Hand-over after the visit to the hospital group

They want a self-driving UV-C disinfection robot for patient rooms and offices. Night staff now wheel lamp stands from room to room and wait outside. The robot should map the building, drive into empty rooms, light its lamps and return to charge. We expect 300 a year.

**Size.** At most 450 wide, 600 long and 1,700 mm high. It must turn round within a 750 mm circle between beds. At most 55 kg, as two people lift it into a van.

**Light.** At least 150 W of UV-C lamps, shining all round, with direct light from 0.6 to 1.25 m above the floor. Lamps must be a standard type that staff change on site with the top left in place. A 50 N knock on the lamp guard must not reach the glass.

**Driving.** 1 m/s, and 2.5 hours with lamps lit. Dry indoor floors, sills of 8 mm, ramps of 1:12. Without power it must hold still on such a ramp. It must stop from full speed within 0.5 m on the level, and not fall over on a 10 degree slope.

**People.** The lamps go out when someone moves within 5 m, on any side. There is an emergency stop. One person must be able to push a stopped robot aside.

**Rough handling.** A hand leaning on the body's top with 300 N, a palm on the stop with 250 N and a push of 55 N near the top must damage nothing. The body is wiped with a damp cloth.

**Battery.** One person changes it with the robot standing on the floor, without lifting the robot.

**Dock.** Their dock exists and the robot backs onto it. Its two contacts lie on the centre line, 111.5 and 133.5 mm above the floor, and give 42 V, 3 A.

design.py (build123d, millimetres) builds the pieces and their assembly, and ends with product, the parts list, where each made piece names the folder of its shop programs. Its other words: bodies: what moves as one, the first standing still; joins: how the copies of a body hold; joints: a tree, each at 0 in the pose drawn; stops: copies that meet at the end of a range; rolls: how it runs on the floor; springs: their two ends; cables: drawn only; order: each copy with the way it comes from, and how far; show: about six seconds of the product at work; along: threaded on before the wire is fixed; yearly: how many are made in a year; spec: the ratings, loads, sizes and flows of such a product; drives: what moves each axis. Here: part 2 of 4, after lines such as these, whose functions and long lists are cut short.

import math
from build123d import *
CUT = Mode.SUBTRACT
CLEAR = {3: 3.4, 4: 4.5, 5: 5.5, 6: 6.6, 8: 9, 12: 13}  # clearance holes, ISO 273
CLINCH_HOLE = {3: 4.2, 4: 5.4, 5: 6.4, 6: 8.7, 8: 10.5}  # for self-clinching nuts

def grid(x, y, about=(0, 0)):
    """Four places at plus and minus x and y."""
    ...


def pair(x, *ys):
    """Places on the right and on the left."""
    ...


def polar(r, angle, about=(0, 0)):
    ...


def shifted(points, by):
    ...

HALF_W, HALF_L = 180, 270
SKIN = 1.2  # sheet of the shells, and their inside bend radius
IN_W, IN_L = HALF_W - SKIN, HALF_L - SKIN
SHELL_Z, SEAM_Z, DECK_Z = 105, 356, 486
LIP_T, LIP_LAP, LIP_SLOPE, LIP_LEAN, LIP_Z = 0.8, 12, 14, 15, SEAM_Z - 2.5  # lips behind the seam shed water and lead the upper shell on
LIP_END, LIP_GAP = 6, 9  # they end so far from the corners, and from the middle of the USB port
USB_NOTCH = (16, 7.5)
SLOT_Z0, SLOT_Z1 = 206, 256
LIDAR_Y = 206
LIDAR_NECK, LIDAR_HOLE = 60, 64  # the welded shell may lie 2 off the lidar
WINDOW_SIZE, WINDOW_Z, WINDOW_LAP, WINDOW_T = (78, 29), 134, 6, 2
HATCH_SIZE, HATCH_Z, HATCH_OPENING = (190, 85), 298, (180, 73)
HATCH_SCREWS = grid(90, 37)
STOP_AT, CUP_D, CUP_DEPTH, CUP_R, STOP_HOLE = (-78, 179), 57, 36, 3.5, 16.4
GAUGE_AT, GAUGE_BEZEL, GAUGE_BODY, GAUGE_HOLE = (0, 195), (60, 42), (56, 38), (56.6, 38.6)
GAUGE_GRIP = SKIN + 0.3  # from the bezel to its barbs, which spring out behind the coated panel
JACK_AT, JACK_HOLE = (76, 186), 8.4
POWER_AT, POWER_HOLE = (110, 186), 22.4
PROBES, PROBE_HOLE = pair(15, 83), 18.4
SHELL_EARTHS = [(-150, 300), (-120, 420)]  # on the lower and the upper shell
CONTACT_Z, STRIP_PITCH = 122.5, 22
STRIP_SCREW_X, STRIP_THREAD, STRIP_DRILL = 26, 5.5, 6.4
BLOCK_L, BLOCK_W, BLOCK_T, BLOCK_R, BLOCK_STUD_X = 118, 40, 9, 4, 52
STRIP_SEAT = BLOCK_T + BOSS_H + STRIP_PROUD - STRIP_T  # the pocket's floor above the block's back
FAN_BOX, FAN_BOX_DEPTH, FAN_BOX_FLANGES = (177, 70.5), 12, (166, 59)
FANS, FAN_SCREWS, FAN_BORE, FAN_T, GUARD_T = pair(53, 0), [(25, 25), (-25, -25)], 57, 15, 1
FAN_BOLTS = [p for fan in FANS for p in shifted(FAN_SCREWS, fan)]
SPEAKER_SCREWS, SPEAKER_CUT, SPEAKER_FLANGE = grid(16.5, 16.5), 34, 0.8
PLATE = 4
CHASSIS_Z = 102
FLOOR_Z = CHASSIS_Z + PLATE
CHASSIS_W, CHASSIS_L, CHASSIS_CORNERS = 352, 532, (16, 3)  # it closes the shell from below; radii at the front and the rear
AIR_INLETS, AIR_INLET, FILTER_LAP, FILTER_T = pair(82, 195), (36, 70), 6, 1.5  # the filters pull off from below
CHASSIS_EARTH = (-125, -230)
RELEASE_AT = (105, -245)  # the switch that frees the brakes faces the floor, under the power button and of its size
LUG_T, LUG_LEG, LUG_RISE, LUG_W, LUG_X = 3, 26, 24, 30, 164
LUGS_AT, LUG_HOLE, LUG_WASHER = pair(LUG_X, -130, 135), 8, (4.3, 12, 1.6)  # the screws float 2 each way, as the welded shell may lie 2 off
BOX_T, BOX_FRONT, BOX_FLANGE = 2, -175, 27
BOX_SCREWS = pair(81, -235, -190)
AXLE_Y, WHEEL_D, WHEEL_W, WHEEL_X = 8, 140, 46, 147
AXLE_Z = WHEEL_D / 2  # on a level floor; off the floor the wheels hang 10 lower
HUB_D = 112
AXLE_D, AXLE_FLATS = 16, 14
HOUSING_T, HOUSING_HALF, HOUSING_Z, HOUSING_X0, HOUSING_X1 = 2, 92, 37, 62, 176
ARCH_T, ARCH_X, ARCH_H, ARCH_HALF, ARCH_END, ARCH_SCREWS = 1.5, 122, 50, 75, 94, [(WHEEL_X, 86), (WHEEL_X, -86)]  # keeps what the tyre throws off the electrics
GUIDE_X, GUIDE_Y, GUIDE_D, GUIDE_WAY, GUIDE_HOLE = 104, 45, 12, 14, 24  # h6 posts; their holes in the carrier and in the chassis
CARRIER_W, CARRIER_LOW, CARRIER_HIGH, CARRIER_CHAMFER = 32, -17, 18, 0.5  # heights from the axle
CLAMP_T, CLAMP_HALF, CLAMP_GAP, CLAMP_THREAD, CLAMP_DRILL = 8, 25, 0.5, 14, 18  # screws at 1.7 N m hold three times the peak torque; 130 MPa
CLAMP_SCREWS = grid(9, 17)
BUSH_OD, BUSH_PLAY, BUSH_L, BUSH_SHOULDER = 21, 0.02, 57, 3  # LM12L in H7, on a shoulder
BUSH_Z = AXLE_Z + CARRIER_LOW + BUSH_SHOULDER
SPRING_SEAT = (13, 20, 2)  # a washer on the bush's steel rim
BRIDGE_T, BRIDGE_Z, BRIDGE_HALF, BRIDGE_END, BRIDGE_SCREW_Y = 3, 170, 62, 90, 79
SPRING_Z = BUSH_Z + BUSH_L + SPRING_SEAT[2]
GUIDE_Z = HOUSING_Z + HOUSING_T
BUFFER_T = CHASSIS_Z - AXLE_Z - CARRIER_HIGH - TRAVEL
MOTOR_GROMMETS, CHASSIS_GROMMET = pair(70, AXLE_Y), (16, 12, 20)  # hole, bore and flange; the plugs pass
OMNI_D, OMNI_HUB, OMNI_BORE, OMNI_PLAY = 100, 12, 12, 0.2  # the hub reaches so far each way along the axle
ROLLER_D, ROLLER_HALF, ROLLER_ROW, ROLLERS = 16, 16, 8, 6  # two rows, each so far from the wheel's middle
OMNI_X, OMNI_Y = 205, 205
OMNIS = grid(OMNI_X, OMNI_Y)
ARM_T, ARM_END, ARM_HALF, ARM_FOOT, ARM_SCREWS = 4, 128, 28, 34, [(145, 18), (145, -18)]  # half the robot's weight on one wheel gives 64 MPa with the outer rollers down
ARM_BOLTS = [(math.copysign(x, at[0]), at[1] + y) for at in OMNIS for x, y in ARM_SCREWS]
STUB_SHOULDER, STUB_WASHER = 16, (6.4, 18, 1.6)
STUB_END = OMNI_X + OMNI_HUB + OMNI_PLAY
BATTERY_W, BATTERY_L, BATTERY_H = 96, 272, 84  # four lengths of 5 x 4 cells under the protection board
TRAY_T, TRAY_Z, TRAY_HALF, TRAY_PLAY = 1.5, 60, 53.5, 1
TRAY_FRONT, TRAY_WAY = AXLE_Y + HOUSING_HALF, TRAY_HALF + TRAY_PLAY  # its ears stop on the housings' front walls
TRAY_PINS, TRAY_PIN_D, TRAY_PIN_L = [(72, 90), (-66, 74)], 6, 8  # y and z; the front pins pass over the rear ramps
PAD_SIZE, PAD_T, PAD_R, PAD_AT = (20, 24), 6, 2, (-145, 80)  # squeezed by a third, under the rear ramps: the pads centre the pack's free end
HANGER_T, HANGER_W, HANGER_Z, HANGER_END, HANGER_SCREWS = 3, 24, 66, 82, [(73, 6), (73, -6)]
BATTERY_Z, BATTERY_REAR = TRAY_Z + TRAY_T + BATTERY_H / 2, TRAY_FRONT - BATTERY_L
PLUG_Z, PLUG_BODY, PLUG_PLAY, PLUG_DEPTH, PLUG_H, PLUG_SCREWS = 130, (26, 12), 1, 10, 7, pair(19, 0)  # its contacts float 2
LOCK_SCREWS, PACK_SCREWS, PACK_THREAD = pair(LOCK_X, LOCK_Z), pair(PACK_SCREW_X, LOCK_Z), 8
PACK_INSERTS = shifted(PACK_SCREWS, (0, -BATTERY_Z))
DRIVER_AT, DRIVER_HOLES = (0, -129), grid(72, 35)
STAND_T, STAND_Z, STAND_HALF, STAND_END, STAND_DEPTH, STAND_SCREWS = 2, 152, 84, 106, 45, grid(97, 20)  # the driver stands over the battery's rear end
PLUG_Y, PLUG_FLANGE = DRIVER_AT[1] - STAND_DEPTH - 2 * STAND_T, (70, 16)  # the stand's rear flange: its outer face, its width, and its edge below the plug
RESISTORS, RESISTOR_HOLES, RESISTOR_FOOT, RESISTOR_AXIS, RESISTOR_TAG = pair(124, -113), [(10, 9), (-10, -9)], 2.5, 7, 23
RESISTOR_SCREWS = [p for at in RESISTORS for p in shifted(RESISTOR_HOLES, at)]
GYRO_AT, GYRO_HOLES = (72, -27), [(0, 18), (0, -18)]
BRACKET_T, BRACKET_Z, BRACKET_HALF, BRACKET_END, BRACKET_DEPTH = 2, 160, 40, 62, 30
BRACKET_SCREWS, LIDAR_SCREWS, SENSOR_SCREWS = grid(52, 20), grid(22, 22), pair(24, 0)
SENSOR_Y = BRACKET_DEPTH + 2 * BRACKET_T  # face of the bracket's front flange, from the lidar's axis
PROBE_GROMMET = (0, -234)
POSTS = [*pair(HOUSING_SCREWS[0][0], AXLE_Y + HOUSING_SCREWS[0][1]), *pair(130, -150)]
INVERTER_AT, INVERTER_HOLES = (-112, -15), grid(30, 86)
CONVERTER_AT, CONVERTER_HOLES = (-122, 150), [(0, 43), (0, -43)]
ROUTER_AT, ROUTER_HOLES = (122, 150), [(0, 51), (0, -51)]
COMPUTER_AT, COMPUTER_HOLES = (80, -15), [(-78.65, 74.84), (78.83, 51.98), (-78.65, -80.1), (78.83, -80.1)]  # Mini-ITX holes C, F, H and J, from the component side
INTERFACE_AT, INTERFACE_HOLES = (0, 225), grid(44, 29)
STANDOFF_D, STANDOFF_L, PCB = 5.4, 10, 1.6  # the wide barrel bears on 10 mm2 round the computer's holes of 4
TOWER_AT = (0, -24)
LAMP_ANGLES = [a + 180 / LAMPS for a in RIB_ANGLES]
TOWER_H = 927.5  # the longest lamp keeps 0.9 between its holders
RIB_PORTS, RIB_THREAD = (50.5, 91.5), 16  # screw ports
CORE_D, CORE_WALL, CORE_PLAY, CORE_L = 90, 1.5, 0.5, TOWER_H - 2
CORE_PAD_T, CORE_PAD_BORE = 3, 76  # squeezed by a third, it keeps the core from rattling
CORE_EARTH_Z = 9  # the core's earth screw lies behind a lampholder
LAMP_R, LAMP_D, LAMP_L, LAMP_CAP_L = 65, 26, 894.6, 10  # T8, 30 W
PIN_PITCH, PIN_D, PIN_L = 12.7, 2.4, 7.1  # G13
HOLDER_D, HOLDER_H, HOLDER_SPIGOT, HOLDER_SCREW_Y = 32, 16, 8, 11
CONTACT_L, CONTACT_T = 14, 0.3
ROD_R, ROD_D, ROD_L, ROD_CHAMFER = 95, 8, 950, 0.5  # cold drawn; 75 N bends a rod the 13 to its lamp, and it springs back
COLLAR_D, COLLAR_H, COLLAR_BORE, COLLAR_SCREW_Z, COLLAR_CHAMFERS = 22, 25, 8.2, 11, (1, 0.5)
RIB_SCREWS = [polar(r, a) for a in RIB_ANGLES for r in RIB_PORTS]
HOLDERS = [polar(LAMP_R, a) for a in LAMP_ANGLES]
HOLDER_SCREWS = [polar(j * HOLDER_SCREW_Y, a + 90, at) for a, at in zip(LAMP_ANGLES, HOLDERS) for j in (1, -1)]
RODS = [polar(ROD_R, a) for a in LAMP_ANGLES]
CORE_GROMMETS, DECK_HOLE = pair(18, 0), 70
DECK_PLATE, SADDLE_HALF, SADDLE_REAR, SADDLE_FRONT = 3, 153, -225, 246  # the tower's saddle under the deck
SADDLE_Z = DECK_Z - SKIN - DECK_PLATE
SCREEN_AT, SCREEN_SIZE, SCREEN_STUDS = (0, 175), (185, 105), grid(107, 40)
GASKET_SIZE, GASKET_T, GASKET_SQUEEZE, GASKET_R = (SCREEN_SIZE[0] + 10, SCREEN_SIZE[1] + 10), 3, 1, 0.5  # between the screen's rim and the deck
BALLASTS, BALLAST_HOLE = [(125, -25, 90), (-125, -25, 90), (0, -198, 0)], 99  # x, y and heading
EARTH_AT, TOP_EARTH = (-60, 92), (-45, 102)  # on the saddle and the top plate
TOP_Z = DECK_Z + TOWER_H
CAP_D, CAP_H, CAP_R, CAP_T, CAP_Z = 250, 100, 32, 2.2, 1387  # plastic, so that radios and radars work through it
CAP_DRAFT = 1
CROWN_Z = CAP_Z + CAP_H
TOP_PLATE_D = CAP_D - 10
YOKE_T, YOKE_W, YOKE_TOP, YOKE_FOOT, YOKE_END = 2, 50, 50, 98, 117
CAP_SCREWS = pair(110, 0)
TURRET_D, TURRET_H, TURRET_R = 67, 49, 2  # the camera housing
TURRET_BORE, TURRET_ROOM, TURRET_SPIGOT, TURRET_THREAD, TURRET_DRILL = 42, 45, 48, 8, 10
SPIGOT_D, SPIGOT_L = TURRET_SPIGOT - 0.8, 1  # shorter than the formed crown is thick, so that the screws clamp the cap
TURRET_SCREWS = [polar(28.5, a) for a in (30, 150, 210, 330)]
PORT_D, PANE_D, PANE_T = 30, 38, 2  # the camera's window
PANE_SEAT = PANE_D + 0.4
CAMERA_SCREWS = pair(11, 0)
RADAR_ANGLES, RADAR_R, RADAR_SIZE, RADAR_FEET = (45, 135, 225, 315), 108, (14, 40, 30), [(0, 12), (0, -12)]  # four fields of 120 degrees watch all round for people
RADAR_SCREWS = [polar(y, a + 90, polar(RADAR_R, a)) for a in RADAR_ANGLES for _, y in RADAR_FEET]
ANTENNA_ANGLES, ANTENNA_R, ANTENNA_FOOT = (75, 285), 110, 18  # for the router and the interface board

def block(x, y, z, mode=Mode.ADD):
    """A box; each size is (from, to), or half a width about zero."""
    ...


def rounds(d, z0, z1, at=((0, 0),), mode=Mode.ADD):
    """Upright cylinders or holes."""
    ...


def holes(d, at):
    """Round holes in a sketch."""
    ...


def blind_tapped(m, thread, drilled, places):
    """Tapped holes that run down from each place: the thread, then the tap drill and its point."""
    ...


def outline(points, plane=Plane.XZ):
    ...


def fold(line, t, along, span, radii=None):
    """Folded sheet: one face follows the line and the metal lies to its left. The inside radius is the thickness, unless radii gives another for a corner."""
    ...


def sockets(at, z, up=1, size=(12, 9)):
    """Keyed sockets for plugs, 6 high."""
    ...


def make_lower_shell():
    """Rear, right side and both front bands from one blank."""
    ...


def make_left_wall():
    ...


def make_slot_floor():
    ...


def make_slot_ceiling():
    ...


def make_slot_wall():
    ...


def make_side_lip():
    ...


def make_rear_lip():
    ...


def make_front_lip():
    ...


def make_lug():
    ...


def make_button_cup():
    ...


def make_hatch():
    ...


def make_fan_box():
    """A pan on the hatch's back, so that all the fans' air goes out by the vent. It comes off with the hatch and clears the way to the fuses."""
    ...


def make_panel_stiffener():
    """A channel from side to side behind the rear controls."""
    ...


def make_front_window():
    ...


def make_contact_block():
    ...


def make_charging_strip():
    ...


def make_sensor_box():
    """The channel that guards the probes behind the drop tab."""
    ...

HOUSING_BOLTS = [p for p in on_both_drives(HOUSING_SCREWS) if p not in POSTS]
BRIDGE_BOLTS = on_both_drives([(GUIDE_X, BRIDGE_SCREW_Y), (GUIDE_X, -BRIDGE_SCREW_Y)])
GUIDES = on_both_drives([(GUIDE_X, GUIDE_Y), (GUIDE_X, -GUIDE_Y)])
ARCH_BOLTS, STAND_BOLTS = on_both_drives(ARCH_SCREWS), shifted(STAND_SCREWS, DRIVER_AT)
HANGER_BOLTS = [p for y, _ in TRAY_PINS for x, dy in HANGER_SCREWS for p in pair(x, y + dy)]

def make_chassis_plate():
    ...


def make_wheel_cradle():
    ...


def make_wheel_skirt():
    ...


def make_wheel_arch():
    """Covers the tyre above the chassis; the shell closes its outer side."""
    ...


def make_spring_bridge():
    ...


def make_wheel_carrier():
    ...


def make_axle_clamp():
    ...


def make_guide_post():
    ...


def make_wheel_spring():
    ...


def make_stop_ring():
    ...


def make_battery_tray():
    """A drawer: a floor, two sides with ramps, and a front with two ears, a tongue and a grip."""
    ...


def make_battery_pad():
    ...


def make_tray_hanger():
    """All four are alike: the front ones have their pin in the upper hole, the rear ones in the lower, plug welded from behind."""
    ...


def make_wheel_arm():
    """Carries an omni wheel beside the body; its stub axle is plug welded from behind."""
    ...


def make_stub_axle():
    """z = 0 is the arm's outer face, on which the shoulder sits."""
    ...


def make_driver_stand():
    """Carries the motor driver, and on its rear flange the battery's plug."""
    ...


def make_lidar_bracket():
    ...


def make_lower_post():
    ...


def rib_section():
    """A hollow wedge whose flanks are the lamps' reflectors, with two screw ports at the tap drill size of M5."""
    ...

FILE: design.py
def make_rib():
    with BuildPart() as rib:
        extrude(rib_section(), amount=TOWER_H)
        for z in (0, TOWER_H - RIB_THREAD):
            rounds(5, z, z + RIB_THREAD, [(r, 0) for r in RIB_PORTS], CUT)
    return rib.part


def make_core():
    with BuildPart() as core:
        rounds(CORE_D, 0, CORE_L)
        rounds(CORE_D - 2 * CORE_WALL, 0, TOWER_H, mode=CUT)
        with BuildSketch(Plane.YZ), Locations((0, CORE_EARTH_Z)):
            Circle(CLEAR[4] / 2)
        extrude(amount=CORE_D / 2, mode=CUT)
    return core.part


def make_core_pad():
    with BuildPart() as pad:
        rounds(CORE_D, 0, CORE_PAD_T)
        rounds(CORE_PAD_BORE, 0, CORE_PAD_T, mode=CUT)
    return pad.part


def make_guard_rod():
    with BuildPart() as rod:
        rounds(ROD_D, 0, ROD_L)
        chamfer(rod.edges().filter_by(GeomType.CIRCLE), ROD_CHAMFER)
    return rod.part


def make_collar():
    with BuildPart() as collar:
        rounds(COLLAR_D, 0, COLLAR_H)
        chamfer(collar.edges().group_by(Axis.Z)[-1], COLLAR_CHAMFERS[0])
        rounds(COLLAR_BORE, 0, COLLAR_H, mode=CUT)
        chamfer(collar.edges().group_by(Axis.Z)[-1].sort_by(SortBy.RADIUS)[0], COLLAR_CHAMFERS[1])
        with BuildSketch(Plane.YZ), Locations((0, COLLAR_SCREW_Z)):
            Circle(2)  # M4 for the set screw
        extrude(amount=COLLAR_D / 2, mode=CUT)
    return collar.part


def make_top_plate():
    with BuildPart() as plate:
        with BuildSketch():
            Circle(TOP_PLATE_D / 2)
            for d, at in ((CLEAR[5], RIB_SCREWS), (HOLDER_SPIGOT + 1, HOLDERS), (CLEAR[3], HOLDER_SCREWS + RADAR_SCREWS), (12, RODS), (20, CORE_GROMMETS), (CLEAR[4], CAP_SCREWS), (4, [TOP_EARTH])):
                holes(d, at)
        extrude(amount=DECK_PLATE)
    return plate.part


def make_cap_yoke():
    top = CROWN_Z - CAP_T - YOKE_T - TOP_Z - DECK_PLATE
    with BuildPart() as yoke:
        fold([(-YOKE_END, 0), (-YOKE_FOOT, 0), (-YOKE_TOP, top), (YOKE_TOP, top), (YOKE_FOOT, 0), (YOKE_END, 0)], YOKE_T, "y", YOKE_W / 2)
        for d, at in ((CLINCH_HOLE[4], CAP_SCREWS), (CLEAR[3], TURRET_SCREWS + CAMERA_SCREWS), (10, [(0, 0)])):
            rounds(d, 0, top + YOKE_T, at, CUT)
    return yoke.part


def cap_profile(inset, foot=0):
    """Half the section of the cap's outside, or of a face so far inside it, from the height foot up."""
    r = lambda z: CAP_D / 2 - inset - z * math.tan(math.radians(CAP_DRAFT))
    top = CAP_H - inset
    with BuildSketch(Plane.XZ) as half:
        Polygon((0, foot), (r(foot), foot), (r(top), top), (0, top), align=None)
        fillet(half.vertices().sort_by_distance((r(top), top))[0], CAP_R - inset)
    return half.sketch


def make_cap():
    with BuildPart() as cap:
        revolve(cap_profile(0), Axis.Z)
        revolve(cap_profile(CAP_T), Axis.Z, mode=CUT)
        rounds(TURRET_SPIGOT, CAP_H - CAP_T, CAP_H, mode=CUT)
        rounds(CLEAR[3], CAP_H - CAP_T, CAP_H, TURRET_SCREWS, CUT)
    return cap.part


def make_camera_housing():
    with BuildPart() as housing:
        rounds(TURRET_D, 0, TURRET_H)
        fillet(housing.edges().group_by(Axis.Z)[-1], TURRET_R)
        rounds(SPIGOT_D, -SPIGOT_L, 0)  # pilot in the cap
        chamfer(housing.edges().group_by(Axis.Z)[0], 0.5)
        rounds(TURRET_BORE, -SPIGOT_L, TURRET_ROOM, mode=CUT)
        rounds(PORT_D, 0, TURRET_H, mode=CUT)
        rounds(PANE_SEAT, TURRET_H - PANE_T, TURRET_H, mode=CUT)
        blind_tapped(3, TURRET_THREAD, TURRET_DRILL, [Pos(x, y, 0) * Rot(180, 0, 0) for x, y in TURRET_SCREWS])
    return housing.part


def make_camera_window():
    with BuildPart() as pane:
        rounds(PANE_D, 0, PANE_T)
    return pane.part


# ======== Bought: hub motor, its axis along z
HUB_HALF, HUB_RIM, AIR_GAP_D, HUB_SLOTS = 21, 17, 99.4, 18
HUB_BEARING = (17, 35, 10)  # 6003-2RS
HUB_BEARING_ZS = (-HUB_HALF, 9)
AXLE_SHOULDER = GUIDE_X + CARRIER_W / 2 - WHEEL_X
HUB_WEB, HUB_BORE, HUB_WAY = (4, 8), 62, 7  # the web's faces, the core's bore, and the web's slot for the leads
HUB_BOSS_D, HUB_BOSS_END, HUB_FLATS, HUB_FLATS_L = 44, -9, 40, 4  # six flats on the cover's boss turn the brake's disc
# The holding brake lies in the core's bore, between the web and the inner cover
BRAKE_D, BRAKE_BORE, BRAKE_AIR_GAP, BRAKE_PLAY = 61, 22, 0.1, 0.2
ARMATURE_T, DISC_D, DISC_T, BACK_PLATE_T = 2.5, 53, 4, 2
PILLAR_D, PILLARS = 3, [polar(28.5, a) for a in (0, 120, 240)]
ARMATURE_Z = HUB_BOSS_END + 0.5
DISC_Z = ARMATURE_Z - DISC_T


def make_hub_stator():
    with BuildPart() as stator:
        rounds(AXLE_D, AXLE_SHOULDER - CARRIER_W, AXLE_SHOULDER)
        chamfer(stator.edges().group_by(Axis.Z)[0], 0.8)
        block(AXLE_FLATS / 2, AXLE_D, 100, Mode.INTERSECT)
        rounds(22, AXLE_SHOULDER, -HUB_HALF)
        rounds(HUB_BEARING[0], -HUB_HALF, HUB_BEARING_ZS[1] + HUB_BEARING[2] - 0.5)
        rounds(22, HUB_BEARING[2] - HUB_HALF, HUB_BEARING_ZS[1])
        rounds(HUB_BORE + 2, *HUB_WEB)
        with BuildSketch(Plane.XY.offset(-11)):  # laminated core
            Circle(AIR_GAP_D / 2 - 0.4)
            Circle(HUB_BORE / 2, mode=CUT)
            with PolarLocations(42, HUB_SLOTS):
                Rectangle(10, 7, mode=CUT)
        extrude(amount=22)
        rounds(8, AXLE_SHOULDER - CARRIER_W, HUB_WEB[1], mode=CUT)  # the cable's way
        block(HUB_WAY / 2, (1 - HUB_BORE / 2, 0), HUB_WEB, CUT)
        rounds(PILLAR_D, *HUB_WEB, PILLARS, CUT)
    return stator.part


def make_hub_winding():
    with BuildPart() as winding:
        with BuildSketch(Plane.XY.offset(-15), Plane.XY.offset(11)):
            Circle(47.5)
            Circle(36.5, mode=CUT)
        extrude(amount=4)
        with BuildSketch(Plane.XY.offset(-11)), PolarLocations(42, HUB_SLOTS):
            Rectangle(9.6, 6.6)
        extrude(amount=22)
    return winding.part


def make_hub_encoder():
    """The board with three Hall sensors and the encoder's reader."""
    back, face = HUB_WEB[1], HUB_WEB[1] + PCB
    with BuildPart() as board:
        rounds(HUB_BORE - 1, back, face)
        rounds(HUB_BOSS_D + 2, back, face, mode=CUT)
        block(HUB_WAY / 2, (-HUB_BORE / 2, -26), (back, face), CUT)  # the phases pass here
        block((23.5, 29.5), 5, (face, face + 4.4))
    return board.part


def make_hub_brake():
    """Magnet, armature and back plate on three pillars, which screw into the web. It is drawn without current: the springs press the armature
    on the disc, and the air gap is open. Coil and springs lie inside the magnet"""
    with BuildPart() as brake:
        rounds(BRAKE_D, DISC_Z - BACK_PLATE_T, DISC_Z)
        rounds(HUB_BOSS_D + 2, DISC_Z - BACK_PLATE_T, DISC_Z, mode=CUT)
        rounds(PILLAR_D, DISC_Z, HUB_WEB[1], PILLARS)
        rounds(BRAKE_D, ARMATURE_Z, ARMATURE_Z + ARMATURE_T)
        rounds(BRAKE_D, ARMATURE_Z + ARMATURE_T + BRAKE_AIR_GAP, HUB_WEB[0])
        rounds(BRAKE_BORE + BRAKE_PLAY, ARMATURE_Z, HUB_WEB[0], mode=CUT)
    return brake.part


def make_hub_brake_disc():
    """Lined on both faces; it floats along the flats of the cover's boss."""
    with BuildPart() as disc:
        rounds(DISC_D, DISC_Z, ARMATURE_Z)
        with BuildSketch(Plane.XY.offset(DISC_Z)):
            RegularPolygon((HUB_FLATS + BRAKE_PLAY) / 2, 6, major_radius=False)
            Circle(HUB_BOSS_D / 2 + BRAKE_PLAY, mode=Mode.INTERSECT)
        extrude(amount=DISC_T, mode=CUT)
    return disc.part


def make_hub_rotor():
    """The drum with its magnets and the outer cover."""
    r, seat = HUB_D / 2, HUB_BEARING[1] / 2 + 0.05
    with BuildPart() as rotor:
        revolve(outline([(0, HUB_HALF), (0, 19.1), (seat, 19.1), (seat, 9), (22, 9), (22, HUB_RIM), (53, HUB_RIM), (53, 12), (AIR_GAP_D / 2 + 0.4, 12), (AIR_GAP_D / 2 + 0.4, -12),
                         (53, -12), (53, -HUB_RIM), (r, -HUB_RIM), (r, HUB_HALF)]), Axis.Z)
    return rotor.part


def make_hub_cover():
    r, seat, boss = HUB_D / 2, HUB_BEARING[1] / 2 + 0.05, HUB_BOSS_D / 2
    with BuildPart() as cover:
        revolve(outline([(seat, -HUB_HALF), (r, -HUB_HALF), (r, -HUB_RIM), (boss, -HUB_RIM), (boss, HUB_BOSS_END), (15.5, HUB_BOSS_END), (15.5, -10.9), (seat, -10.9)]), Axis.Z)
        with BuildSketch(Plane.XY.offset(HUB_BOSS_END)):
            Circle(boss + 2)
            RegularPolygon(HUB_FLATS / 2, 6, major_radius=False, mode=CUT)
        extrude(amount=-HUB_FLATS_L, mode=CUT)
    return cover.part


def make_hub_bearing():
    bore, outside, width = HUB_BEARING
    with BuildPart() as bearing:
        rounds(outside, 0, width)
        for z in (0, width - 0.5):  # the seals
            rounds(outside - 5, z, z + 0.5, mode=CUT)
        rounds(bore + 5.8, 0, width)
        rounds(bore, 0, width, mode=CUT)
    return bearing.part


def make_tyre():
    with BuildPart() as tyre:
        with BuildSketch(Plane.XZ) as section:
            with Locations(((WHEEL_D + HUB_D) / 4, 0)):
                Rectangle((WHEEL_D - HUB_D) / 2, WHEEL_W)
            fillet(section.vertices().group_by(Axis.X)[-1], 6)
            chamfer(section.vertices().group_by(Axis.X)[0], WHEEL_W / 2 - HUB_HALF)
        revolve(axis=Axis.Z)
    return tyre.part


def make_bush():
    """Linear ball bush, with its retaining grooves and end seals."""
    with BuildPart() as bush:
        rounds(BUSH_OD - BUSH_PLAY, 0, BUSH_L)
        chamfer(bush.edges().filter_by(GeomType.CIRCLE), 0.4)
        for z in (5.5, BUSH_L - 6.8):
            rounds(BUSH_OD, z, z + 1.3, mode=CUT)
            rounds(BUSH_OD - 1, z, z + 1.3)
        for z in (0, BUSH_L - 0.6):
            rounds(17.4, z, z + 0.6, mode=CUT)
        rounds(GUIDE_D + 0.04, 0, BUSH_L, mode=CUT)
    return bush.part


def make_buffer():
    with BuildPart() as foot:
        revolve(outline([(0, -BUFFER_T), (8.4, -BUFFER_T), (10, 0), (0, 0)]), Axis.Z)
    return foot.part

def make_air_filter():
    with BuildPart() as screen:
        with BuildSketch():
            RectangleRounded(AIR_INLET[0] + 2 * FILTER_LAP, AIR_INLET[1] + 2 * FILTER_LAP, 4)
        extrude(amount=-FILTER_T)
        with BuildSketch():
            RectangleRounded(*AIR_INLET, 4)
        extrude(amount=0.5 - FILTER_T, mode=CUT)
    return screen.part


# ======== Bought: omni wheel, its axis along z
def make_omni_wheel():
    """Two rows of rollers, half a pitch apart; a roller of the outer row lies at +x."""
    r, pitch = OMNI_D / 2, (OMNI_D - ROLLER_D) / 2
    rim = [(math.sqrt(r ** 2 - y ** 2), y) for y in (-ROLLER_HALF, -ROLLER_HALF / 2, 0, ROLLER_HALF / 2, ROLLER_HALF)]
    with BuildPart() as roller:
        revolve(outline([(pitch, -ROLLER_HALF), *rim, (pitch, ROLLER_HALF)], Plane.XY), Axis((pitch, 0, 0), (0, 1, 0)))
    with BuildPart() as wheel:
        rounds(2 * pitch - 6, -OMNI_HUB, OMNI_HUB)
        with Locations(*[Pos(0, 0, j * ROLLER_ROW) * Rot(0, 0, (k + (1 - j) / 4) * 360 / ROLLERS) for j in (1, -1) for k in range(ROLLERS)]):
            add(roller.part)
        rounds(OMNI_BORE + 0.2, -OMNI_HUB, OMNI_HUB, mode=CUT)
    return wheel.part


# ======== Bought: lamps
def make_lamp_tube():
    with BuildPart() as tube:
        rounds(LAMP_D - 0.5, LAMP_CAP_L, LAMP_L - LAMP_CAP_L)
        rounds(LAMP_D - 2.5, LAMP_CAP_L + 2, LAMP_L - LAMP_CAP_L - 2, mode=CUT)
    return tube.part


def make_lamp_cap():
    with BuildPart() as cap:
        rounds(LAMP_D, 0, LAMP_CAP_L)
        rounds(PIN_D, -PIN_L, 0, [(0, PIN_PITCH / 2), (0, -PIN_PITCH / 2)])
    return cap.part


def make_lamp_holder():
    """G13: the pins slide in along the slot, and a quarter turn locks them."""
    floor, groove = HOLDER_H - PIN_L - 0.5, PIN_D + 0.1
    with BuildPart() as holder:
        rounds(HOLDER_D, 0, HOLDER_H)
        chamfer(holder.edges().group_by(Axis.Z)[-1], 1)
        rounds(HOLDER_SPIGOT, -6, 0)
        with BuildSketch(Plane.XY.offset(floor)):
            Circle((PIN_PITCH + groove) / 2)
            Circle((PIN_PITCH - groove) / 2, mode=CUT)
            with Locations((HOLDER_D / 2 - PIN_PITCH / 2, 0)):
                Rectangle(HOLDER_D, groove + 0.3)
            with Locations((0, PIN_PITCH / 2 + 1.2), (0, -PIN_PITCH / 2 - 1.2)):
                Rectangle(CONTACT_L, 2.4)  # room for the contact springs
        extrude(amount=HOLDER_H, mode=CUT)
        rounds(4.5, -6, 2, mode=CUT)  # the lead's way
        rounds(3, 0, 9, [(0, HOLDER_SCREW_Y), (0, -HOLDER_SCREW_Y)], CUT)
    return holder.part


def make_holder_contact():
    """A contact spring of the holder: the pin clicks into its notch."""
    pin = (0, PIN_PITCH / 2)
    with BuildPart() as contact:
        with BuildSketch(Plane.XY.offset(HOLDER_H - PIN_L - 0.5)):
            with Locations((0, pin[1] + 0.7 + CONTACT_T / 2)):
                Rectangle(CONTACT_L, CONTACT_T)
            with Locations(pin):
                Circle(PIN_D / 2 + CONTACT_T)
                Circle(PIN_D / 2 - 0.04, mode=CUT)
                with Locations((0, -1.3)):
                    Rectangle(CONTACT_L, 4, mode=CUT)
        extrude(amount=PIN_L - 1)
    return contact.part


# ======== Bought: electric units. Their sockets' places are (x, y) on each
DRIVER_H, DRIVER_PORTS = 31, {"power": (-25, 36), "right": (56, 36), "left": (-56, 36), "bus": (25, 36), "right brake": (56, -36), "left brake": (-56, -36), "release": (25, -36)}
INVERTER_H, INVERTER_PORTS = 55, {"in": (0, -68), 0: (30, 68), 1: (-30, 68), 2: (-10, 68), "earth": (10, 68)}
CONVERTER_H, CONVERTER_PORTS = 32, {"in": (0, -29), "out": (-20, -29)}
ROUTER_H, ROUTER_PORTS = 22, {"power": (-15, 34), "lan": (15, -34), "antenna": (-15, -34)}
COMPUTER_PORTS = {"power": (-60, 74), "lidar": (-36, 74), "interface": (-12, 74), "router": (36, 74), "camera": (-72, 30), "depth": (12, 74), "control": (-20, -74), "fan 1": (56, -74), "fan 2": (32, -74)}
INTERFACE_PORTS = {"power": (-30, -24), "lan": (-12, -24), "screen": (6, 0), "speaker": (26, -24), "antenna": (26, 0)}
BALLAST_H, BALLAST_PORTS = 28, {"mains": (-70, 0), "low 1": (-35, 0), "high 1": (0, 0), "low 2": (35, 0), "high 2": (70, 0)}
DEBUG_Y, DEBUG_PEGS = IN_L - 1.5, pair(5, -10)
GYRO_H, LIDAR_PORTS, RADAR_PORTS = 12, [(-8, 22), (8, 22)], [(0, -10), (0, 10)]


def cased_unit(size, foot, screw, at, ports, fins=0):
    """A case on a 2 mm base with ears, sockets on top, and cooling ribs along y."""
    w, l, h = size
    with BuildPart() as unit:
        with BuildSketch():
            RectangleRounded(*foot, 3)
            holes(CLEAR[screw], at)
        extrude(amount=2)
        with BuildSketch():
            RectangleRounded(w, l, 2)
        extrude(amount=h)
        if fins:
            with Locations((0, 0, h)), GridLocations((w - 8) / fins, 0, fins, 1):
                Box((w - 8) / fins / 2, l - 44, 10, mode=CUT)
        sockets(ports.values(), h)
    return unit.part


def make_motor_driver():
    return cased_unit((130, 97, DRIVER_H), (154, 97), 4, DRIVER_HOLES, DRIVER_PORTS, 12)


def make_inverter():
    return cased_unit((90, 160, INVERTER_H), (90, 184), 4, INVERTER_HOLES, INVERTER_PORTS, 9)


def make_converter():
    return cased_unit((74, 74, CONVERTER_H), (30, 98), 4, CONVERTER_HOLES, CONVERTER_PORTS, 8)


def make_router():
    return cased_unit((70, 90, ROUTER_H), (30, 114), 4, ROUTER_HOLES, ROUTER_PORTS)


def make_gyro():
    return cased_unit((22, 28, GYRO_H), (16, 44), 3, GYRO_HOLES, {"bus": (0, 0)})


def make_ballast():
    return cased_unit((186, 40, BALLAST_H), (210, 36), 4, pair(BALLAST_HOLE, 0), BALLAST_PORTS)


def make_brake_resistor():
    """Wirewound, in a ribbed aluminium housing, with a tag at each end."""
    with BuildPart() as resistor:
        block(14, 13.5, (0, RESISTOR_FOOT))
        block(7, 13.5, (0, 2 * RESISTOR_AXIS))
        with Locations((0, 0, 2 * RESISTOR_AXIS)), GridLocations(3, 0, 4, 1):
            Box(1.2, 27, 3, mode=CUT)
        with BuildSketch(Plane.XZ), Locations((0, RESISTOR_AXIS)):
            Circle(1.25)
        extrude(amount=RESISTOR_TAG + 2, both=True)
        rounds(CLEAR[3], 0, RESISTOR_FOOT, RESISTOR_HOLES, CUT)
    return resistor.part


def make_battery():
    """z = 0 is its front end, whose two blind inserts keep the screws off the cells. Its shrouded socket lies sunk in the other end, with a funnel for the plug."""
    with BuildPart() as pack:
        block(BATTERY_W / 2, BATTERY_H / 2, (0, BATTERY_L))
        fillet(pack.edges(), 4)
        rounds(4, 0, PACK_THREAD, PACK_INSERTS, CUT)
        with BuildSketch(Plane.XY.offset(BATTERY_L)), Locations((0, PLUG_Z - BATTERY_Z)):
            RectangleRounded(PLUG_BODY[0] + PLUG_PLAY, PLUG_BODY[1] + PLUG_PLAY, 1)
        extrude(amount=-PLUG_DEPTH - 1, mode=CUT)
        chamfer(pack.faces().sort_by(Axis.Z)[-1].inner_wires()[0].edges(), 2)
    return pack.part


def make_battery_plug():
    """z = 0 is the outer face of the stand's flange."""
    with BuildPart() as plug:
        with BuildSketch():
            RectangleRounded(*PLUG_BODY, 2)
        extrude(amount=PLUG_Y - BATTERY_REAR - PLUG_DEPTH)
        chamfer(plug.edges().group_by(Axis.Z)[0], 1)
        with BuildSketch():
            RectangleRounded(48, 18, 3)
        extrude(amount=PLUG_H)
        rounds(3, 0, 6, PLUG_SCREWS, CUT)
    return plug.part


def make_computer():
    with BuildPart() as board:
        with BuildSketch():
            Rectangle(170, 170)  # Mini-ITX
            holes(4, COMPUTER_HOLES)
        extrude(amount=PCB)
        block((-40, 40), (-45, 35), (PCB, 30))  # the processor's heat sink
        with Locations((0, -5, 30)), GridLocations(8, 0, 9, 1):
            Box(5, 80, 44, mode=CUT)
        block((48, 78), (-40, 30), (PCB, 9))  # memory
        block((-70, -48), (-62, 18), (PCB, 6))  # drive
        sockets(COMPUTER_PORTS.values(), PCB)
    return board.part


def make_interface_board():
    with BuildPart() as board:
        with BuildSketch():
            RectangleRounded(100, 70, 3)
            holes(3.2, INTERFACE_HOLES)
            holes(2, shifted(DEBUG_PEGS, (0, DEBUG_Y - INTERFACE_AT[1])))
        extrude(amount=PCB)
        block((-30, -10), (-8, 12), (PCB, 8))
        sockets(INTERFACE_PORTS.values(), PCB)
    return board.part


def make_debug_socket():
    """The interface board's micro-USB port in its hood."""
    with BuildPart() as socket:
        block(USB_NOTCH[0] / 2 - 0.4, (-14, 0), (0, USB_NOTCH[1] + 0.5))
        block(3.5, (-5, 0), (3.5, 5.5), CUT)
        rounds(2, -PCB, 0, DEBUG_PEGS)
        rounds(3.2, -PCB - 0.8, -PCB, DEBUG_PEGS)  # the pegs' staked heads
    return socket.part


def make_screen():
    """z = 0 is the saddle's underside."""
    w, h = SCREEN_SIZE
    with BuildPart() as screen:
        block(w / 2, h / 2, (-10, DECK_PLATE + SKIN - 0.4))
        block(GASKET_SIZE[0] / 2, GASKET_SIZE[1] / 2, (-10, DECK_PLATE - GASKET_T + GASKET_SQUEEZE))  # the rim on which the gasket lies
        with BuildSketch():
            RectangleRounded(2 * SCREEN_STUDS[0][0] + 14, h - 8, 3)
            holes(CLEAR[4], SCREEN_STUDS)
        extrude(amount=-1.5)
        sockets([(6, -10)], -10, -1)
    return screen.part


def make_lidar():
    body, neck = SLOT_Z0 - BRACKET_Z - 3, SLOT_Z0 - BRACKET_Z + 2
    with BuildPart() as lidar:
        with BuildSketch():
            RectangleRounded(60, 60, 5)
        extrude(amount=body)
        rounds(LIDAR_NECK, body, neck)
        rounds(48, neck, SLOT_Z1 - BRACKET_Z - 2)
        fillet(lidar.edges().group_by(Axis.Z)[-1], 2)
        rounds(3, 0, 6, LIDAR_SCREWS, CUT)
        with Locations(Plane.XZ.offset(30)):
            sockets(LIDAR_PORTS, 0)
    return lidar.part


def make_front_sensor():
    """Depth camera; it looks along z, and sees the floor from 0.25 m ahead and the tower's height from 2.6 m."""
    with BuildPart() as sensor:
        with BuildSketch():
            RectangleRounded(74, 25, 5)
        extrude(amount=24)
        rounds(13, 23, 24, [(-22, 0), (0, 0), (22, 0)], CUT)
        rounds(3, 0, 6, SENSOR_SCREWS, CUT)
        sockets([(0, 0)], 0, -1)
    return sensor.part


def make_camera():
    with BuildPart() as camera:
        rounds(32, 0, 24)
        rounds(20, 24, 42)
        rounds(14, 41, 42, mode=CUT)
        rounds(3, 0, 6, CAMERA_SCREWS, CUT)
        block(4, 2.5, (0, 4), CUT)  # USB socket
    return camera.part


def make_presence_radar():
    """It looks along x; the lead runs in at one socket and on from the other."""
    with BuildPart() as radar:
        with BuildSketch():
            RectangleRounded(*RADAR_SIZE[:2], 2)
        extrude(amount=RADAR_SIZE[2])
        rounds(3, 0, 6, RADAR_FEET, CUT)
        sockets(RADAR_PORTS, RADAR_SIZE[2], size=(7, 10))
    return radar.part


def make_antenna():
    with BuildPart() as antenna:
        rounds(9, 0, 45)
        fillet(antenna.edges().group_by(Axis.Z)[-1], 3)
        rounds(ANTENNA_FOOT, 0, 12)
    return antenna.part


def make_fan_frame():
    with BuildPart() as frame:
        with BuildSketch():
            RectangleRounded(60, 60, 4)
            Circle(FAN_BORE / 2, mode=CUT)
            holes(4.3, grid(*FAN_SCREWS[0]))
        extrude(amount=FAN_T)
        rounds(29, 12.6, FAN_T)
        with Locations((0, 0, 13.8)), PolarLocations(21.5, 3):
            Box(16, 3.8, 2.4)
    return frame.part


def make_fan_rotor():
    with BuildPart() as rotor:
        with PolarLocations(20, 7), Locations((0, 0, 6.5)):
            Box(14, 14, 1, rotation=(40, 0, 0))
        rounds(29, 0.5, 12.6)
    return rotor.part


def make_fan_guard():
    with BuildPart() as guard:
        with BuildSketch():
            RectangleRounded(60, 60, 4)
            for r in (28, 20, 12):
                Circle(r, mode=CUT)
                Circle(r - 6.5)
            for angle in (45, -45):
                Rectangle(60, 2, rotation=angle)
            holes(4.3, grid(*FAN_SCREWS[0]))
        extrude(amount=GUARD_T)
    return guard.part


def make_speaker():
    with BuildPart() as speaker:
        with BuildSketch():
            RectangleRounded(40, 40, 3)
            holes(3.2, SPEAKER_SCREWS)
        extrude(amount=SPEAKER_FLANGE)
        revolve(outline([(0, -18), (15, -18), (15, -8), (17.5, 0), (0, 0)]), Axis.Z)
        revolve(outline([(0, -3), (5, -4.5), (16, SPEAKER_FLANGE), (0, SPEAKER_FLANGE)]), Axis.Z, mode=CUT)
    return speaker.part


# ======== Bought: panel parts. z = 0 is the panel's front, and they face +z
def make_stop_body():
    with BuildPart() as body:
        rounds(20, 0, 5)
        fillet(body.edges().group_by(Axis.Z)[-1], 1.2)
        rounds(16, -9.5, 0)
        rounds(13.4, 0, 5, mode=CUT)
    return body.part


def make_stop_head():
    with BuildPart() as head:
        rounds(30, 13, 27)
        fillet(head.edges().group_by(Axis.Z)[-1], 4)
        fillet(head.edges().group_by(Axis.Z)[0], 1.5)
        rounds(13.2, 4.2, 13)
        with BuildSketch(Plane.XY.offset(27)):  # the dished face for the finger
            Circle(8)
        extrude(amount=-0.7, mode=CUT)
    return head.part


def make_stop_contacts():
    with BuildPart() as contacts:
        block(10, 10, (-15.5, -9.5))
        fillet(contacts.edges().filter_by(Axis.Z), 2)
        block(8.6, 8.9, (-28, -15.5))
        with Locations((0, 0, -31)), GridLocations(8.8, 13.3, 2, 2):
            Box(2.8, 0.5, 6)
    return contacts.part


def make_power_body():
    with BuildPart() as body:
        rounds(25, 0, 2.2)
        chamfer(body.edges().group_by(Axis.Z)[-1], 0.8)
        rounds(22, -16, 0)
        rounds(20, -30, -16)
        rounds(17.2, -3.4, 2.2, mode=CUT)
        with Locations((0, 0, -33.5)), GridLocations(11, 0, 2, 1):
            Box(0.5, 2.8, 7)
    return body.part


def make_power_button():
    with BuildPart() as button:
        rounds(17, -0.3, 2.5)
        fillet(button.edges().group_by(Axis.Z)[-1], 0.25)
    return button.part


def make_charging_socket():
    with BuildPart() as socket:
        rounds(10, 0, 2)
        rounds(8, -8, 0)
        rounds(6.5, -13, -8)
        rounds(5.7, -7, 2, mode=CUT)
        rounds(2.4, -7, 1)
    return socket.part


def make_probe():
    with BuildPart() as probe:
        rounds(22, 0, 3)
        chamfer(probe.edges().group_by(Axis.Z)[-1], 0.6)
        rounds(18, -16, 0)
        rounds(15, 0.5, 3, mode=CUT)
    return probe.part


def make_gauge():
    w, h = GAUGE_BODY[0] / 2, GAUGE_BODY[1] / 2
    with BuildPart() as gauge:
        block(GAUGE_BEZEL[0] / 2, GAUGE_BEZEL[1] / 2, (0, 1.5))
        block(w, h, (-16, 0))
        chamfer(gauge.edges().group_by(Axis.Z)[0], 0.6)
        for i in (1, -1):  # a springy arm with a barb on each side
            block((i * (w - 3), i * (w - 1)), 7, (-13, 0), CUT)
            block((i * (w - 1), i * w), 7, (-13, 0), CUT)
            extrude(outline([(i * (w - 1), -13), (i * w, -13), (i * w, -GAUGE_GRIP - 4.8), (i * (w + 1), -GAUGE_GRIP - 0.6), (i * (w + 1), -GAUGE_GRIP), (i * w, -GAUGE_GRIP), (i * w, -0.3), (i * (w - 1), -0.3)]), amount=6, both=True)
        sockets([(0, 0)], -16, -1)
    return gauge.part


# ======== Standard parts
def socket_drive(af, top, depth):
    with BuildSketch(Plane.XY.offset(top)) as key:
        RegularPolygon(af / 2, 6, major_radius=False)
    extrude(key.sketch, amount=-depth, mode=CUT)


def make_button_screw(m, length):
    """ISO 7380."""
    head, high, key = {3: (5.7, 1.65, 2), 4: (7.6, 2.2, 2.5), 5: (9.5, 2.75, 3), 6: (10.5, 3.3, 4)}[m]
    tip = 0.12 * m
    with BuildPart() as screw:
        with BuildSketch(Plane.XZ):
            with BuildLine():
                Polyline((0.62 * key, high), (0, high), (0, -length), (m / 2 - tip, -length), (m / 2, tip - length), (m / 2, 0), (head / 2, 0), (head / 2, 0.15 * high))
                RadiusArc((head / 2, 0.15 * high), (0.62 * key, high), -0.6 * head)
            make_face()
        revolve(axis=Axis.Z)
        socket_drive(key, high, 0.6 * high)
    return screw.part


def make_cap_screw(length):
    """ISO 4762, M5."""
    with BuildPart() as screw:
        revolve(outline([(0, -length), (1.9, -length), (2.5, 0.6 - length), (2.5, 0), (4.25, 0), (4.25, 4.5), (3.85, 5), (0, 5)]), Axis.Z)
        socket_drive(4, 5, 2.7)
    return screw.part


def make_set_screw(m, length):
    """ISO 4026."""
    with BuildPart() as screw:
        rounds(m, -length, 0)
        chamfer(screw.edges().group_by(Axis.Z)[0], 0.11 * m)
        socket_drive(m / 2, 0, 0.58 * m)
    return screw.part


def make_threaded_rod(m, length):
    with BuildPart() as rod:
        rounds(m, -length, 0)
        chamfer(rod.edges().filter_by(GeomType.CIRCLE), 0.1 * m)
    return rod.part


def make_nut(m, af, high, collar=0):
    """A hexagon nut; with a collar, one with a nylon insert."""
    with BuildPart() as nut:
        with BuildSketch():
            RegularPolygon(af / 2, 6, major_radius=False)
        extrude(amount=high)
        if collar:
            rounds(0.92 * af, high, high + collar)
        rounds(m, 0, high + collar, mode=CUT)
    return nut.part


def make_washer(bore, outside, t):
    with BuildPart() as washer:
        rounds(outside, 0, t)
        rounds(bore, 0, t, mode=CUT)
    return washer.part


def make_dowel(d, length):
    """ISO 2338."""
    with BuildPart() as pin:
        rounds(d, 0, length)
        chamfer(pin.edges().filter_by(GeomType.CIRCLE), 0.1 * d)
    return pin.part


def make_clinch_nut(m):
    outside, high = {3: (6.3, 1.5), 4: (7.9, 2), 5: (8.7, 2), 6: (11, 4), 8: (12.7, 5.5)}[m]
    with BuildPart() as nut:
        rounds(outside, 0, high)
        rounds(CLINCH_HOLE[m], -0.9, 0)
        rounds(m, -0.9, high, mode=CUT)
    return nut.part


def make_stud(m, length, flange=0):
    """A self-clinching stud; with a flange, a weld stud."""
    with BuildPart() as stud:
        rounds(m, 0, length)
        chamfer(stud.edges().group_by(Axis.Z)[-1], 0.12 * m)
        if flange:
            rounds(flange, 0, 1)
    return stud.part


def make_ring_terminal(m):
    with BuildPart() as terminal:
        rounds(2 * m, 0, 0.8)
        block((0, 9), 1.5, (0, 0.8))
        with BuildSketch(Plane.YZ.offset(7)), Locations((0, 2.2)):
            Circle(2.15)
        extrude(amount=10)
        rounds(m + 0.3, 0, 0.8, mode=CUT)
    return terminal.part


def make_grommet(hole, bore, outside, panel, lip=None):
    """z = 0 is the panel's upper face; one for plate has a smaller lip below."""
    with BuildPart() as grommet:
        rounds(outside, 0, 2)
        rounds(lip or outside, -panel - 2, -panel)
        fillet(grommet.edges().filter_by(GeomType.CIRCLE), 0.8)
        rounds(hole, -panel, 0)
        rounds(bore, -panel - 2, 2, mode=CUT)
    return grommet.part


# ======== Places
FLIP = Rot(180, 0, 0)


def up(points, z):
    return [Pos(x, y, z) for x, y in points]


def down(points, z):
    return [Pos(x, y, z) * FLIP for x, y in points]


def rearward(points, y=-HALF_L):
    """Places (x, z) on an upright panel, facing -y."""
    return [Pos(x, y, z) * Rot(90, 0, 0) for x, z in points]


def forward(points, y):
    return [Pos(x, y, z) * Rot(-90, 0, 0) for x, z in points]


def inward(points, x):
    """Places (y, z) on the right and on the left, facing the middle."""
    return [Pos(i * x, y, z) * Rot(0, -i * 90, 0) for y, z in points for i in (1, -1)]


def round_tower(angles, r, z):
    return [Pos(*TOWER_AT, z) * Rot(0, 0, a) * Pos(r, 0, 0) for a in angles]


def on_hatch(points):
    return shifted(points, (0, HATCH_Z))


def on_tower(points):
    return shifted(points, TOWER_AT)


DRIVES = [Pos(0, AXLE_Y, 0), Pos(0, AXLE_Y, 0) * Rot(0, 0, 180)]
CARRIERS = [d * Pos(GUIDE_X, 0, AXLE_Z) for d in DRIVES]
HUBS = [d * Pos(WHEEL_X, 0, AXLE_Z) * Rot(0, 90, 0) for d in DRIVES]
WHEEL_ARMS = [Pos(0, y, 0) * Rot(0, 0, 0 if x > 0 else 180) for x, y in OMNIS]
on_arms = lambda x: [a * Pos(x, 0, OMNI_D / 2) * Rot(0, 90, 0) for a in WHEEL_ARMS]  # along the stub axles, facing outward
LUGS = [Pos(math.copysign(IN_W, x), y, FLOOR_Z) * Rot(0, 0, 0 if x > 0 else 180) for x, y in LUGS_AT]
HANGERS = [Pos(0, y, 0) * Rot(0, 0, a) for y, _ in TRAY_PINS for a in (0, 180)]
CORE_PLACE = round_tower(LAMP_ANGLES[:1], 0, DECK_Z)[0]
CORE_SEAT = math.sqrt((CORE_D / 2 - CORE_WALL) ** 2 - 4 ** 2)  # the terminal's rim meets the bore
RADARS, ANTENNAS = round_tower(RADAR_ANGLES, RADAR_R, TOP_Z + DECK_PLATE), round_tower(ANTENNA_ANGLES, ANTENNA_R, TOP_Z + DECK_PLATE)
BALLAST_PLACES = [Pos(x, y, SADDLE_Z) * Rot(0, 0, a) * FLIP for x, y, a in BALLASTS]
CUP_Y = CUP_DEPTH - IN_L
BLOCK_Y = BLOCK_T - IN_L  # the contact block's back
STRIPS = [(0, CONTACT_Z + j * STRIP_PITCH / 2) for j in (1, -1)]
BLOCK_STUDS = pair(BLOCK_STUD_X, CONTACT_Z)
HATCH_BOLTS = on_hatch(HATCH_SCREWS)
FAN_Y = FAN_BOX_DEPTH - HALF_L  # the fan box's back
HUB_TO_CLAMP = -AXLE_FLATS / 2 - CLAMP_T
LAMP_Z = DECK_Z + HOLDER_H
HOLDER_PLACES = round_tower(LAMP_ANGLES, LAMP_R, DECK_Z) + [p * FLIP for p in round_tower(LAMP_ANGLES, LAMP_R, TOP_Z)]
TOP_FACE = TOP_Z + DECK_PLATE
YOKE_Z = CROWN_Z - CAP_T - YOKE_T  # the underside of the yoke's crown
EARTHS = [*down([EARTH_AT], SADDLE_Z), *up(on_tower([TOP_EARTH]), TOP_FACE), *up([CHASSIS_EARTH], FLOOR_Z), *forward(SHELL_EARTHS, 1 - IN_L),
          CORE_PLACE * Pos(CORE_SEAT, 0, CORE_EARTH_Z) * Rot(0, -90, 0)]

if __name__ == "__main__":
    def copies(places, piece):
        return [place * piece for place in places]

    m3x6, m3x8, m3x10, m4x6, m4x8 = (make_button_screw(*size) for size in ((3, 6), (3, 8), (3, 10), (4, 6), (4, 8)))
    m6x12, m6x16, m5x16 = make_button_screw(6, 12), make_button_screw(6, 16), make_button_screw(5, 16)
    nut3, nut4, clinch4, clinch6, stud4 = make_nut(3, 5.5, 2.4, 1.6), make_nut(4, 7, 3.2, 1.8), make_clinch_nut(4), make_clinch_nut(6), make_stud(4, 12)
    weld_stud = make_stud(4, 16, 5.5)
    assembly = Compound(children=[
        Pos(0, 0, CHASSIS_Z) * make_chassis_plate(),  # Chassis plate-1
        *copies(DRIVES, make_wheel_cradle()),  # Wheel cradle
        *copies([d * Pos(HOUSING_X1 - HOUSING_T, 0, HOUSING_Z) for d in DRIVES], make_wheel_skirt()),  # Wheel skirt
        *copies([d * Pos(GUIDE_X, 0, FLOOR_Z) for d in DRIVES], make_spring_bridge()),  # Spring bridge
        *copies(up(GUIDES, GUIDE_Z), make_guide_post()),  # Guide post
        *copies(up(GUIDES, GUIDE_Z), make_stop_ring()),  # Stop ring
        *copies(up(GUIDES, SPRING_Z), make_wheel_spring()),  # Wheel spring
        *copies([d * Pos(GUIDE_X, 0, CHASSIS_Z) for d in DRIVES], make_buffer()),  # Buffer
        *copies(down(GUIDES, HOUSING_Z) + up(GUIDES, BRIDGE_Z + BRIDGE_T), m6x12),  # Guide screw
        *copies(up(HOUSING_BOLTS, FLOOR_Z) + down(BRIDGE_BOLTS, CHASSIS_Z), clinch6),  # Chassis nut
        *copies(up([CHASSIS_EARTH], CHASSIS_Z), stud4),  # Chassis stud
        *copies([d * Pos(0, 0, FLOOR_Z) for d in DRIVES], make_wheel_arch()),  # Wheel arch
        *copies(up(ARCH_BOLTS, FLOOR_Z + ARCH_T), m4x6),  # Arch screw
        *copies(up(AIR_INLETS, CHASSIS_Z), make_air_filter()),  # Air filter
        *copies(down(HOUSING_BOLTS, CHASSIS_Z - HOUSING_T), make_button_screw(6, 10)),  # Housing screw
        *copies(up(BRIDGE_BOLTS, FLOOR_Z + BRIDGE_T), m6x12),  # Bridge screw
        *copies(CARRIERS, make_wheel_carrier()),  # Wheel carrier
        *copies(up(GUIDES, BUSH_Z), make_bush()),  # Bush
        *copies(up(GUIDES, BUSH_Z + BUSH_L), make_washer(*SPRING_SEAT)),  # Spring seat
        *copies([c * Pos(0, 0, HUB_TO_CLAMP) for c in CARRIERS], make_axle_clamp()),  # Axle clamp
        *copies([c * p for c in CARRIERS for p in down(CLAMP_SCREWS, HUB_TO_CLAMP)], make_cap_screw(20)),  # Clamp screw
        *copies(HUBS, make_hub_stator()),  # Hub stator
        *copies(HUBS, make_hub_winding()),  # Hub winding
        *copies(HUBS, make_hub_encoder()),  # Hub encoder
        *copies(HUBS, make_hub_brake()),  # Hub brake
        *copies(HUBS, make_hub_brake_disc()),  # Hub brake disc
        *copies([h * Pos(0, 0, z) for h in HUBS for z in HUB_BEARING_ZS], make_hub_bearing()),  # Hub bearing
        *copies(HUBS, make_hub_rotor()),  # Hub rotor
        *copies(HUBS, make_hub_cover()),  # Hub cover
        *copies(HUBS, make_tyre()),  # Tyre
        *copies(up(ARM_BOLTS, FLOOR_Z), clinch6),  # Arm nut
        *copies(WHEEL_ARMS, make_wheel_arm()),  # Wheel arm
        *copies(down(ARM_BOLTS, CHASSIS_Z - ARM_T), m6x12),  # Arm screw
        *copies(on_arms(CHASSIS_W / 2), make_stub_axle()),  # Stub axle
        *copies(on_arms(OMNI_X), make_omni_wheel()),  # Omni wheel
        *copies(on_arms(STUB_END), make_washer(*STUB_WASHER)),  # Axle washer
        *copies(on_arms(STUB_END + STUB_WASHER[2]), m6x12),  # Axle screw
        *copies(up([*MOTOR_GROMMETS, PROBE_GROMMET], FLOOR_Z), make_grommet(*CHASSIS_GROMMET, PLATE, CHASSIS_GROMMET[0] + 2)),  # Chassis grommet

        *copies(HANGERS, make_tray_hanger()),  # Tray hanger
        *copies(inward(TRAY_PINS, TRAY_WAY + HANGER_T), make_dowel(TRAY_PIN_D, TRAY_PIN_L)),  # Tray pin

        *copies(up(HANGER_BOLTS, FLOOR_Z + HANGER_T), m4x8),  # Hanger screw
        make_battery_tray(),  # Battery tray-1
        *copies(inward([PAD_AT], TRAY_HALF - TRAY_T), make_battery_pad()),  # Battery pad
        *copies(rearward([(0, BATTERY_Z)], TRAY_FRONT), make_battery()),  # Battery
        *copies(forward(PACK_SCREWS, TRAY_FRONT + TRAY_T), m4x8),  # Battery screw
        *copies(rearward(LOCK_SCREWS, TRAY_FRONT - HOUSING_T), make_clinch_nut(5)),  # Tray nut
        *copies(forward(LOCK_SCREWS, TRAY_FRONT + TRAY_T), make_button_screw(5, 10)),  # Tray screw
        Pos(*DRIVER_AT, FLOOR_Z) * make_driver_stand(),  # Driver stand-1
        *copies(up(STAND_BOLTS, FLOOR_Z + STAND_T), m4x6),  # Stand screw
        *copies(down(shifted(DRIVER_HOLES, DRIVER_AT), STAND_Z - STAND_T), clinch4),  # Stand nut
        *copies(rearward([(0, PLUG_Z)], PLUG_Y), make_battery_plug()),  # Battery plug
        *copies(forward(shifted(PLUG_SCREWS, (0, PLUG_Z)), PLUG_Y + STAND_T), m3x6),  # Plug screw
        Pos(*DRIVER_AT, STAND_Z) * make_motor_driver(),  # Motor driver-1
        *copies(up(shifted(DRIVER_HOLES, DRIVER_AT), STAND_Z + 2), m4x8),  # Driver screw
        *copies(up(RESISTORS, FLOOR_Z), make_brake_resistor()),  # Brake resistor
        *copies(up(RESISTOR_SCREWS, FLOOR_Z + RESISTOR_FOOT), m3x6),  # Resistor screw
        *copies(down([RELEASE_AT], CHASSIS_Z), make_power_body()),  # Release switch
        *copies(down([RELEASE_AT], CHASSIS_Z), make_power_button()),  # Release button
        *copies(up([RELEASE_AT], FLOOR_Z), make_nut(22, 25, 3)),  # Release switch nut
        Pos(*GYRO_AT, FLOOR_Z) * make_gyro(),  # Gyro-1
        *copies(up(shifted(GYRO_HOLES, GYRO_AT), FLOOR_Z + 2), m3x6),  # Gyro screw
        Pos(0, LIDAR_Y, FLOOR_Z) * make_lidar_bracket(),  # Lidar bracket-1
        *copies(up(shifted(BRACKET_SCREWS, (0, LIDAR_Y)), FLOOR_Z + BRACKET_T), m4x6),  # Bracket screw
        Pos(0, LIDAR_Y, BRACKET_Z) * make_lidar(),  # Lidar-1
        *copies(down(shifted(LIDAR_SCREWS, (0, LIDAR_Y)), BRACKET_Z - BRACKET_T), m3x6),  # Lidar screw
        *copies(forward([(0, WINDOW_Z)], LIDAR_Y + SENSOR_Y), make_front_sensor()),  # Front sensor
        *copies(rearward(shifted(SENSOR_SCREWS, (0, WINDOW_Z)), LIDAR_Y + SENSOR_Y - BRACKET_T), m3x6),  # Sensor screw
        Pos(0, 0, CHASSIS_Z) * make_sensor_box(),  # Sensor box-1
        *copies(down(BOX_SCREWS, CHASSIS_Z - BOX_T), m4x6),  # Box screw

        make_lower_shell(),  # Lower shell-1
        Pos(-HALF_W, 0, 0) * make_left_wall(),  # Left wall-1
        Pos(0, 0, SLOT_Z0 - SKIN) * make_slot_floor(),  # Slot floor-1
        Pos(0, 0, SLOT_Z1) * make_slot_ceiling(),  # Slot ceiling-1
        Pos(0, 0, SLOT_Z0) * make_slot_wall(),  # Slot wall-1
        *copies(LUGS, make_lug()),  # Lug
        *copies(up(LUGS_AT, FLOOR_Z + LUG_T), clinch4),  # Lug nut
        *copies(down(LUGS_AT, CHASSIS_Z), make_washer(*LUG_WASHER)),  # Shell washer
        *copies(down(LUGS_AT, CHASSIS_Z - LUG_WASHER[2]), make_button_screw(4, 12)),  # Shell screw
        *copies([Pos(i * IN_W, 0, LIP_Z) * Rot(0, 0, i * 90) for i in (1, -1)], make_side_lip()),  # Side lip
        Pos(0, -IN_L, LIP_Z) * make_rear_lip(),  # Rear lip-1
        *copies([p * Rot(0, 0, 180) for p in up(pair((HALF_W - LIP_END + LIP_GAP) / 2, IN_L), LIP_Z)], make_front_lip()),  # Front lip
        make_panel_stiffener(),  # Panel stiffener-1
        *copies(rearward([STOP_AT], CUP_Y), make_button_cup()),  # Button cup
        *copies(rearward([STOP_AT], CUP_Y), make_stop_body()),  # Stop button body
        *copies(rearward([STOP_AT], CUP_Y), make_stop_head()),  # Stop button head
        *copies(rearward([STOP_AT], CUP_Y), make_stop_contacts()),  # Stop button contacts
        *copies(forward([STOP_AT], CUP_Y + SKIN), make_nut(16, 19, 4)),  # Stop button nut
        *copies(rearward([POWER_AT]), make_power_body()),  # Power switch
        *copies(rearward([POWER_AT]), make_power_button()),  # Power button
        *copies(forward([POWER_AT], -IN_L), make_nut(22, 25, 3)),  # Power switch nut
        *copies(rearward([JACK_AT]), make_charging_socket()),  # Charging socket
        *copies(forward([JACK_AT], -IN_L), make_nut(8, 13, 4)),  # Socket nut
        *copies(rearward([GAUGE_AT]), make_gauge()),  # Charge gauge
        *copies(rearward(PROBES), make_probe()),  # Ultrasonic probe
        *copies(forward(PROBES, -IN_L), make_nut(18, 22, 3)),  # Probe nut
        *copies(forward(BLOCK_STUDS + SHELL_EARTHS, -IN_L), weld_stud),  # Weld stud
        *copies(rearward([(0, CONTACT_Z)], BLOCK_Y), make_contact_block()),  # Contact block
        *copies(forward(BLOCK_STUDS, BLOCK_Y), make_washer(4.3, 9, 0.8)),  # Block washer
        *copies(forward(BLOCK_STUDS, BLOCK_Y + 0.8), nut4),  # Block nut
        *copies(rearward(STRIPS, BLOCK_Y - STRIP_SEAT), make_charging_strip()),  # Charging strip
        *copies(forward(shifted(STRIPS, (-STRIP_SCREW_X, 0)), BLOCK_Y), make_ring_terminal(3)),  # Strip terminal
        *copies(forward(shifted(STRIPS, (-STRIP_SCREW_X, 0)), BLOCK_Y + 0.8), make_washer(3.2, 7, 0.5)),  # Terminal washer
        *copies(forward(shifted(STRIPS, (-STRIP_SCREW_X, 0)), BLOCK_Y + 1.3), make_button_screw(3, 12)),  # Terminal screw
        *copies(forward(shifted(STRIPS, (STRIP_SCREW_X, 0)), BLOCK_Y), m3x10),  # Strip screw
        *copies(rearward([(0, WINDOW_Z)], IN_L), make_front_window()),  # Front window
        *copies(forward(HATCH_BOLTS, -IN_L), make_clinch_nut(3)),  # Hatch nut
        *copies(rearward([(0, HATCH_Z)]), make_hatch()),  # Hatch
        *copies(rearward(HATCH_BOLTS, -HALF_L - SKIN), m3x6),  # Hatch screw
        *copies(rearward([(0, HATCH_Z)], FAN_Y), make_fan_box()),  # Fan box
        *copies(rearward(on_hatch(FAN_BOLTS), FAN_Y - SKIN), clinch4),  # Box nut
        *copies(rearward(on_hatch(FANS), FAN_Y + FAN_T), make_fan_frame()),  # Fan frame
        *copies(rearward(on_hatch(FANS), FAN_Y + FAN_T), make_fan_rotor()),  # Fan rotor
        *copies(forward(on_hatch(FANS), FAN_Y + FAN_T), make_fan_guard()),  # Fan guard
        *copies(forward(on_hatch(FAN_BOLTS), FAN_Y + FAN_T + GUARD_T), make_button_screw(4, 20)),  # Fan screw
        *copies(forward(on_hatch(SPEAKER_SCREWS), FAN_Y - SKIN), make_stud(3, 8)),  # Speaker stud
        *copies(rearward([(0, HATCH_Z)], FAN_Y + SPEAKER_FLANGE), make_speaker()),  # Speaker
        *copies(forward(on_hatch(SPEAKER_SCREWS), FAN_Y + SPEAKER_FLANGE), nut3),  # Speaker nut

        *copies(up(POSTS, FLOOR_Z), make_lower_post()),  # Lower post
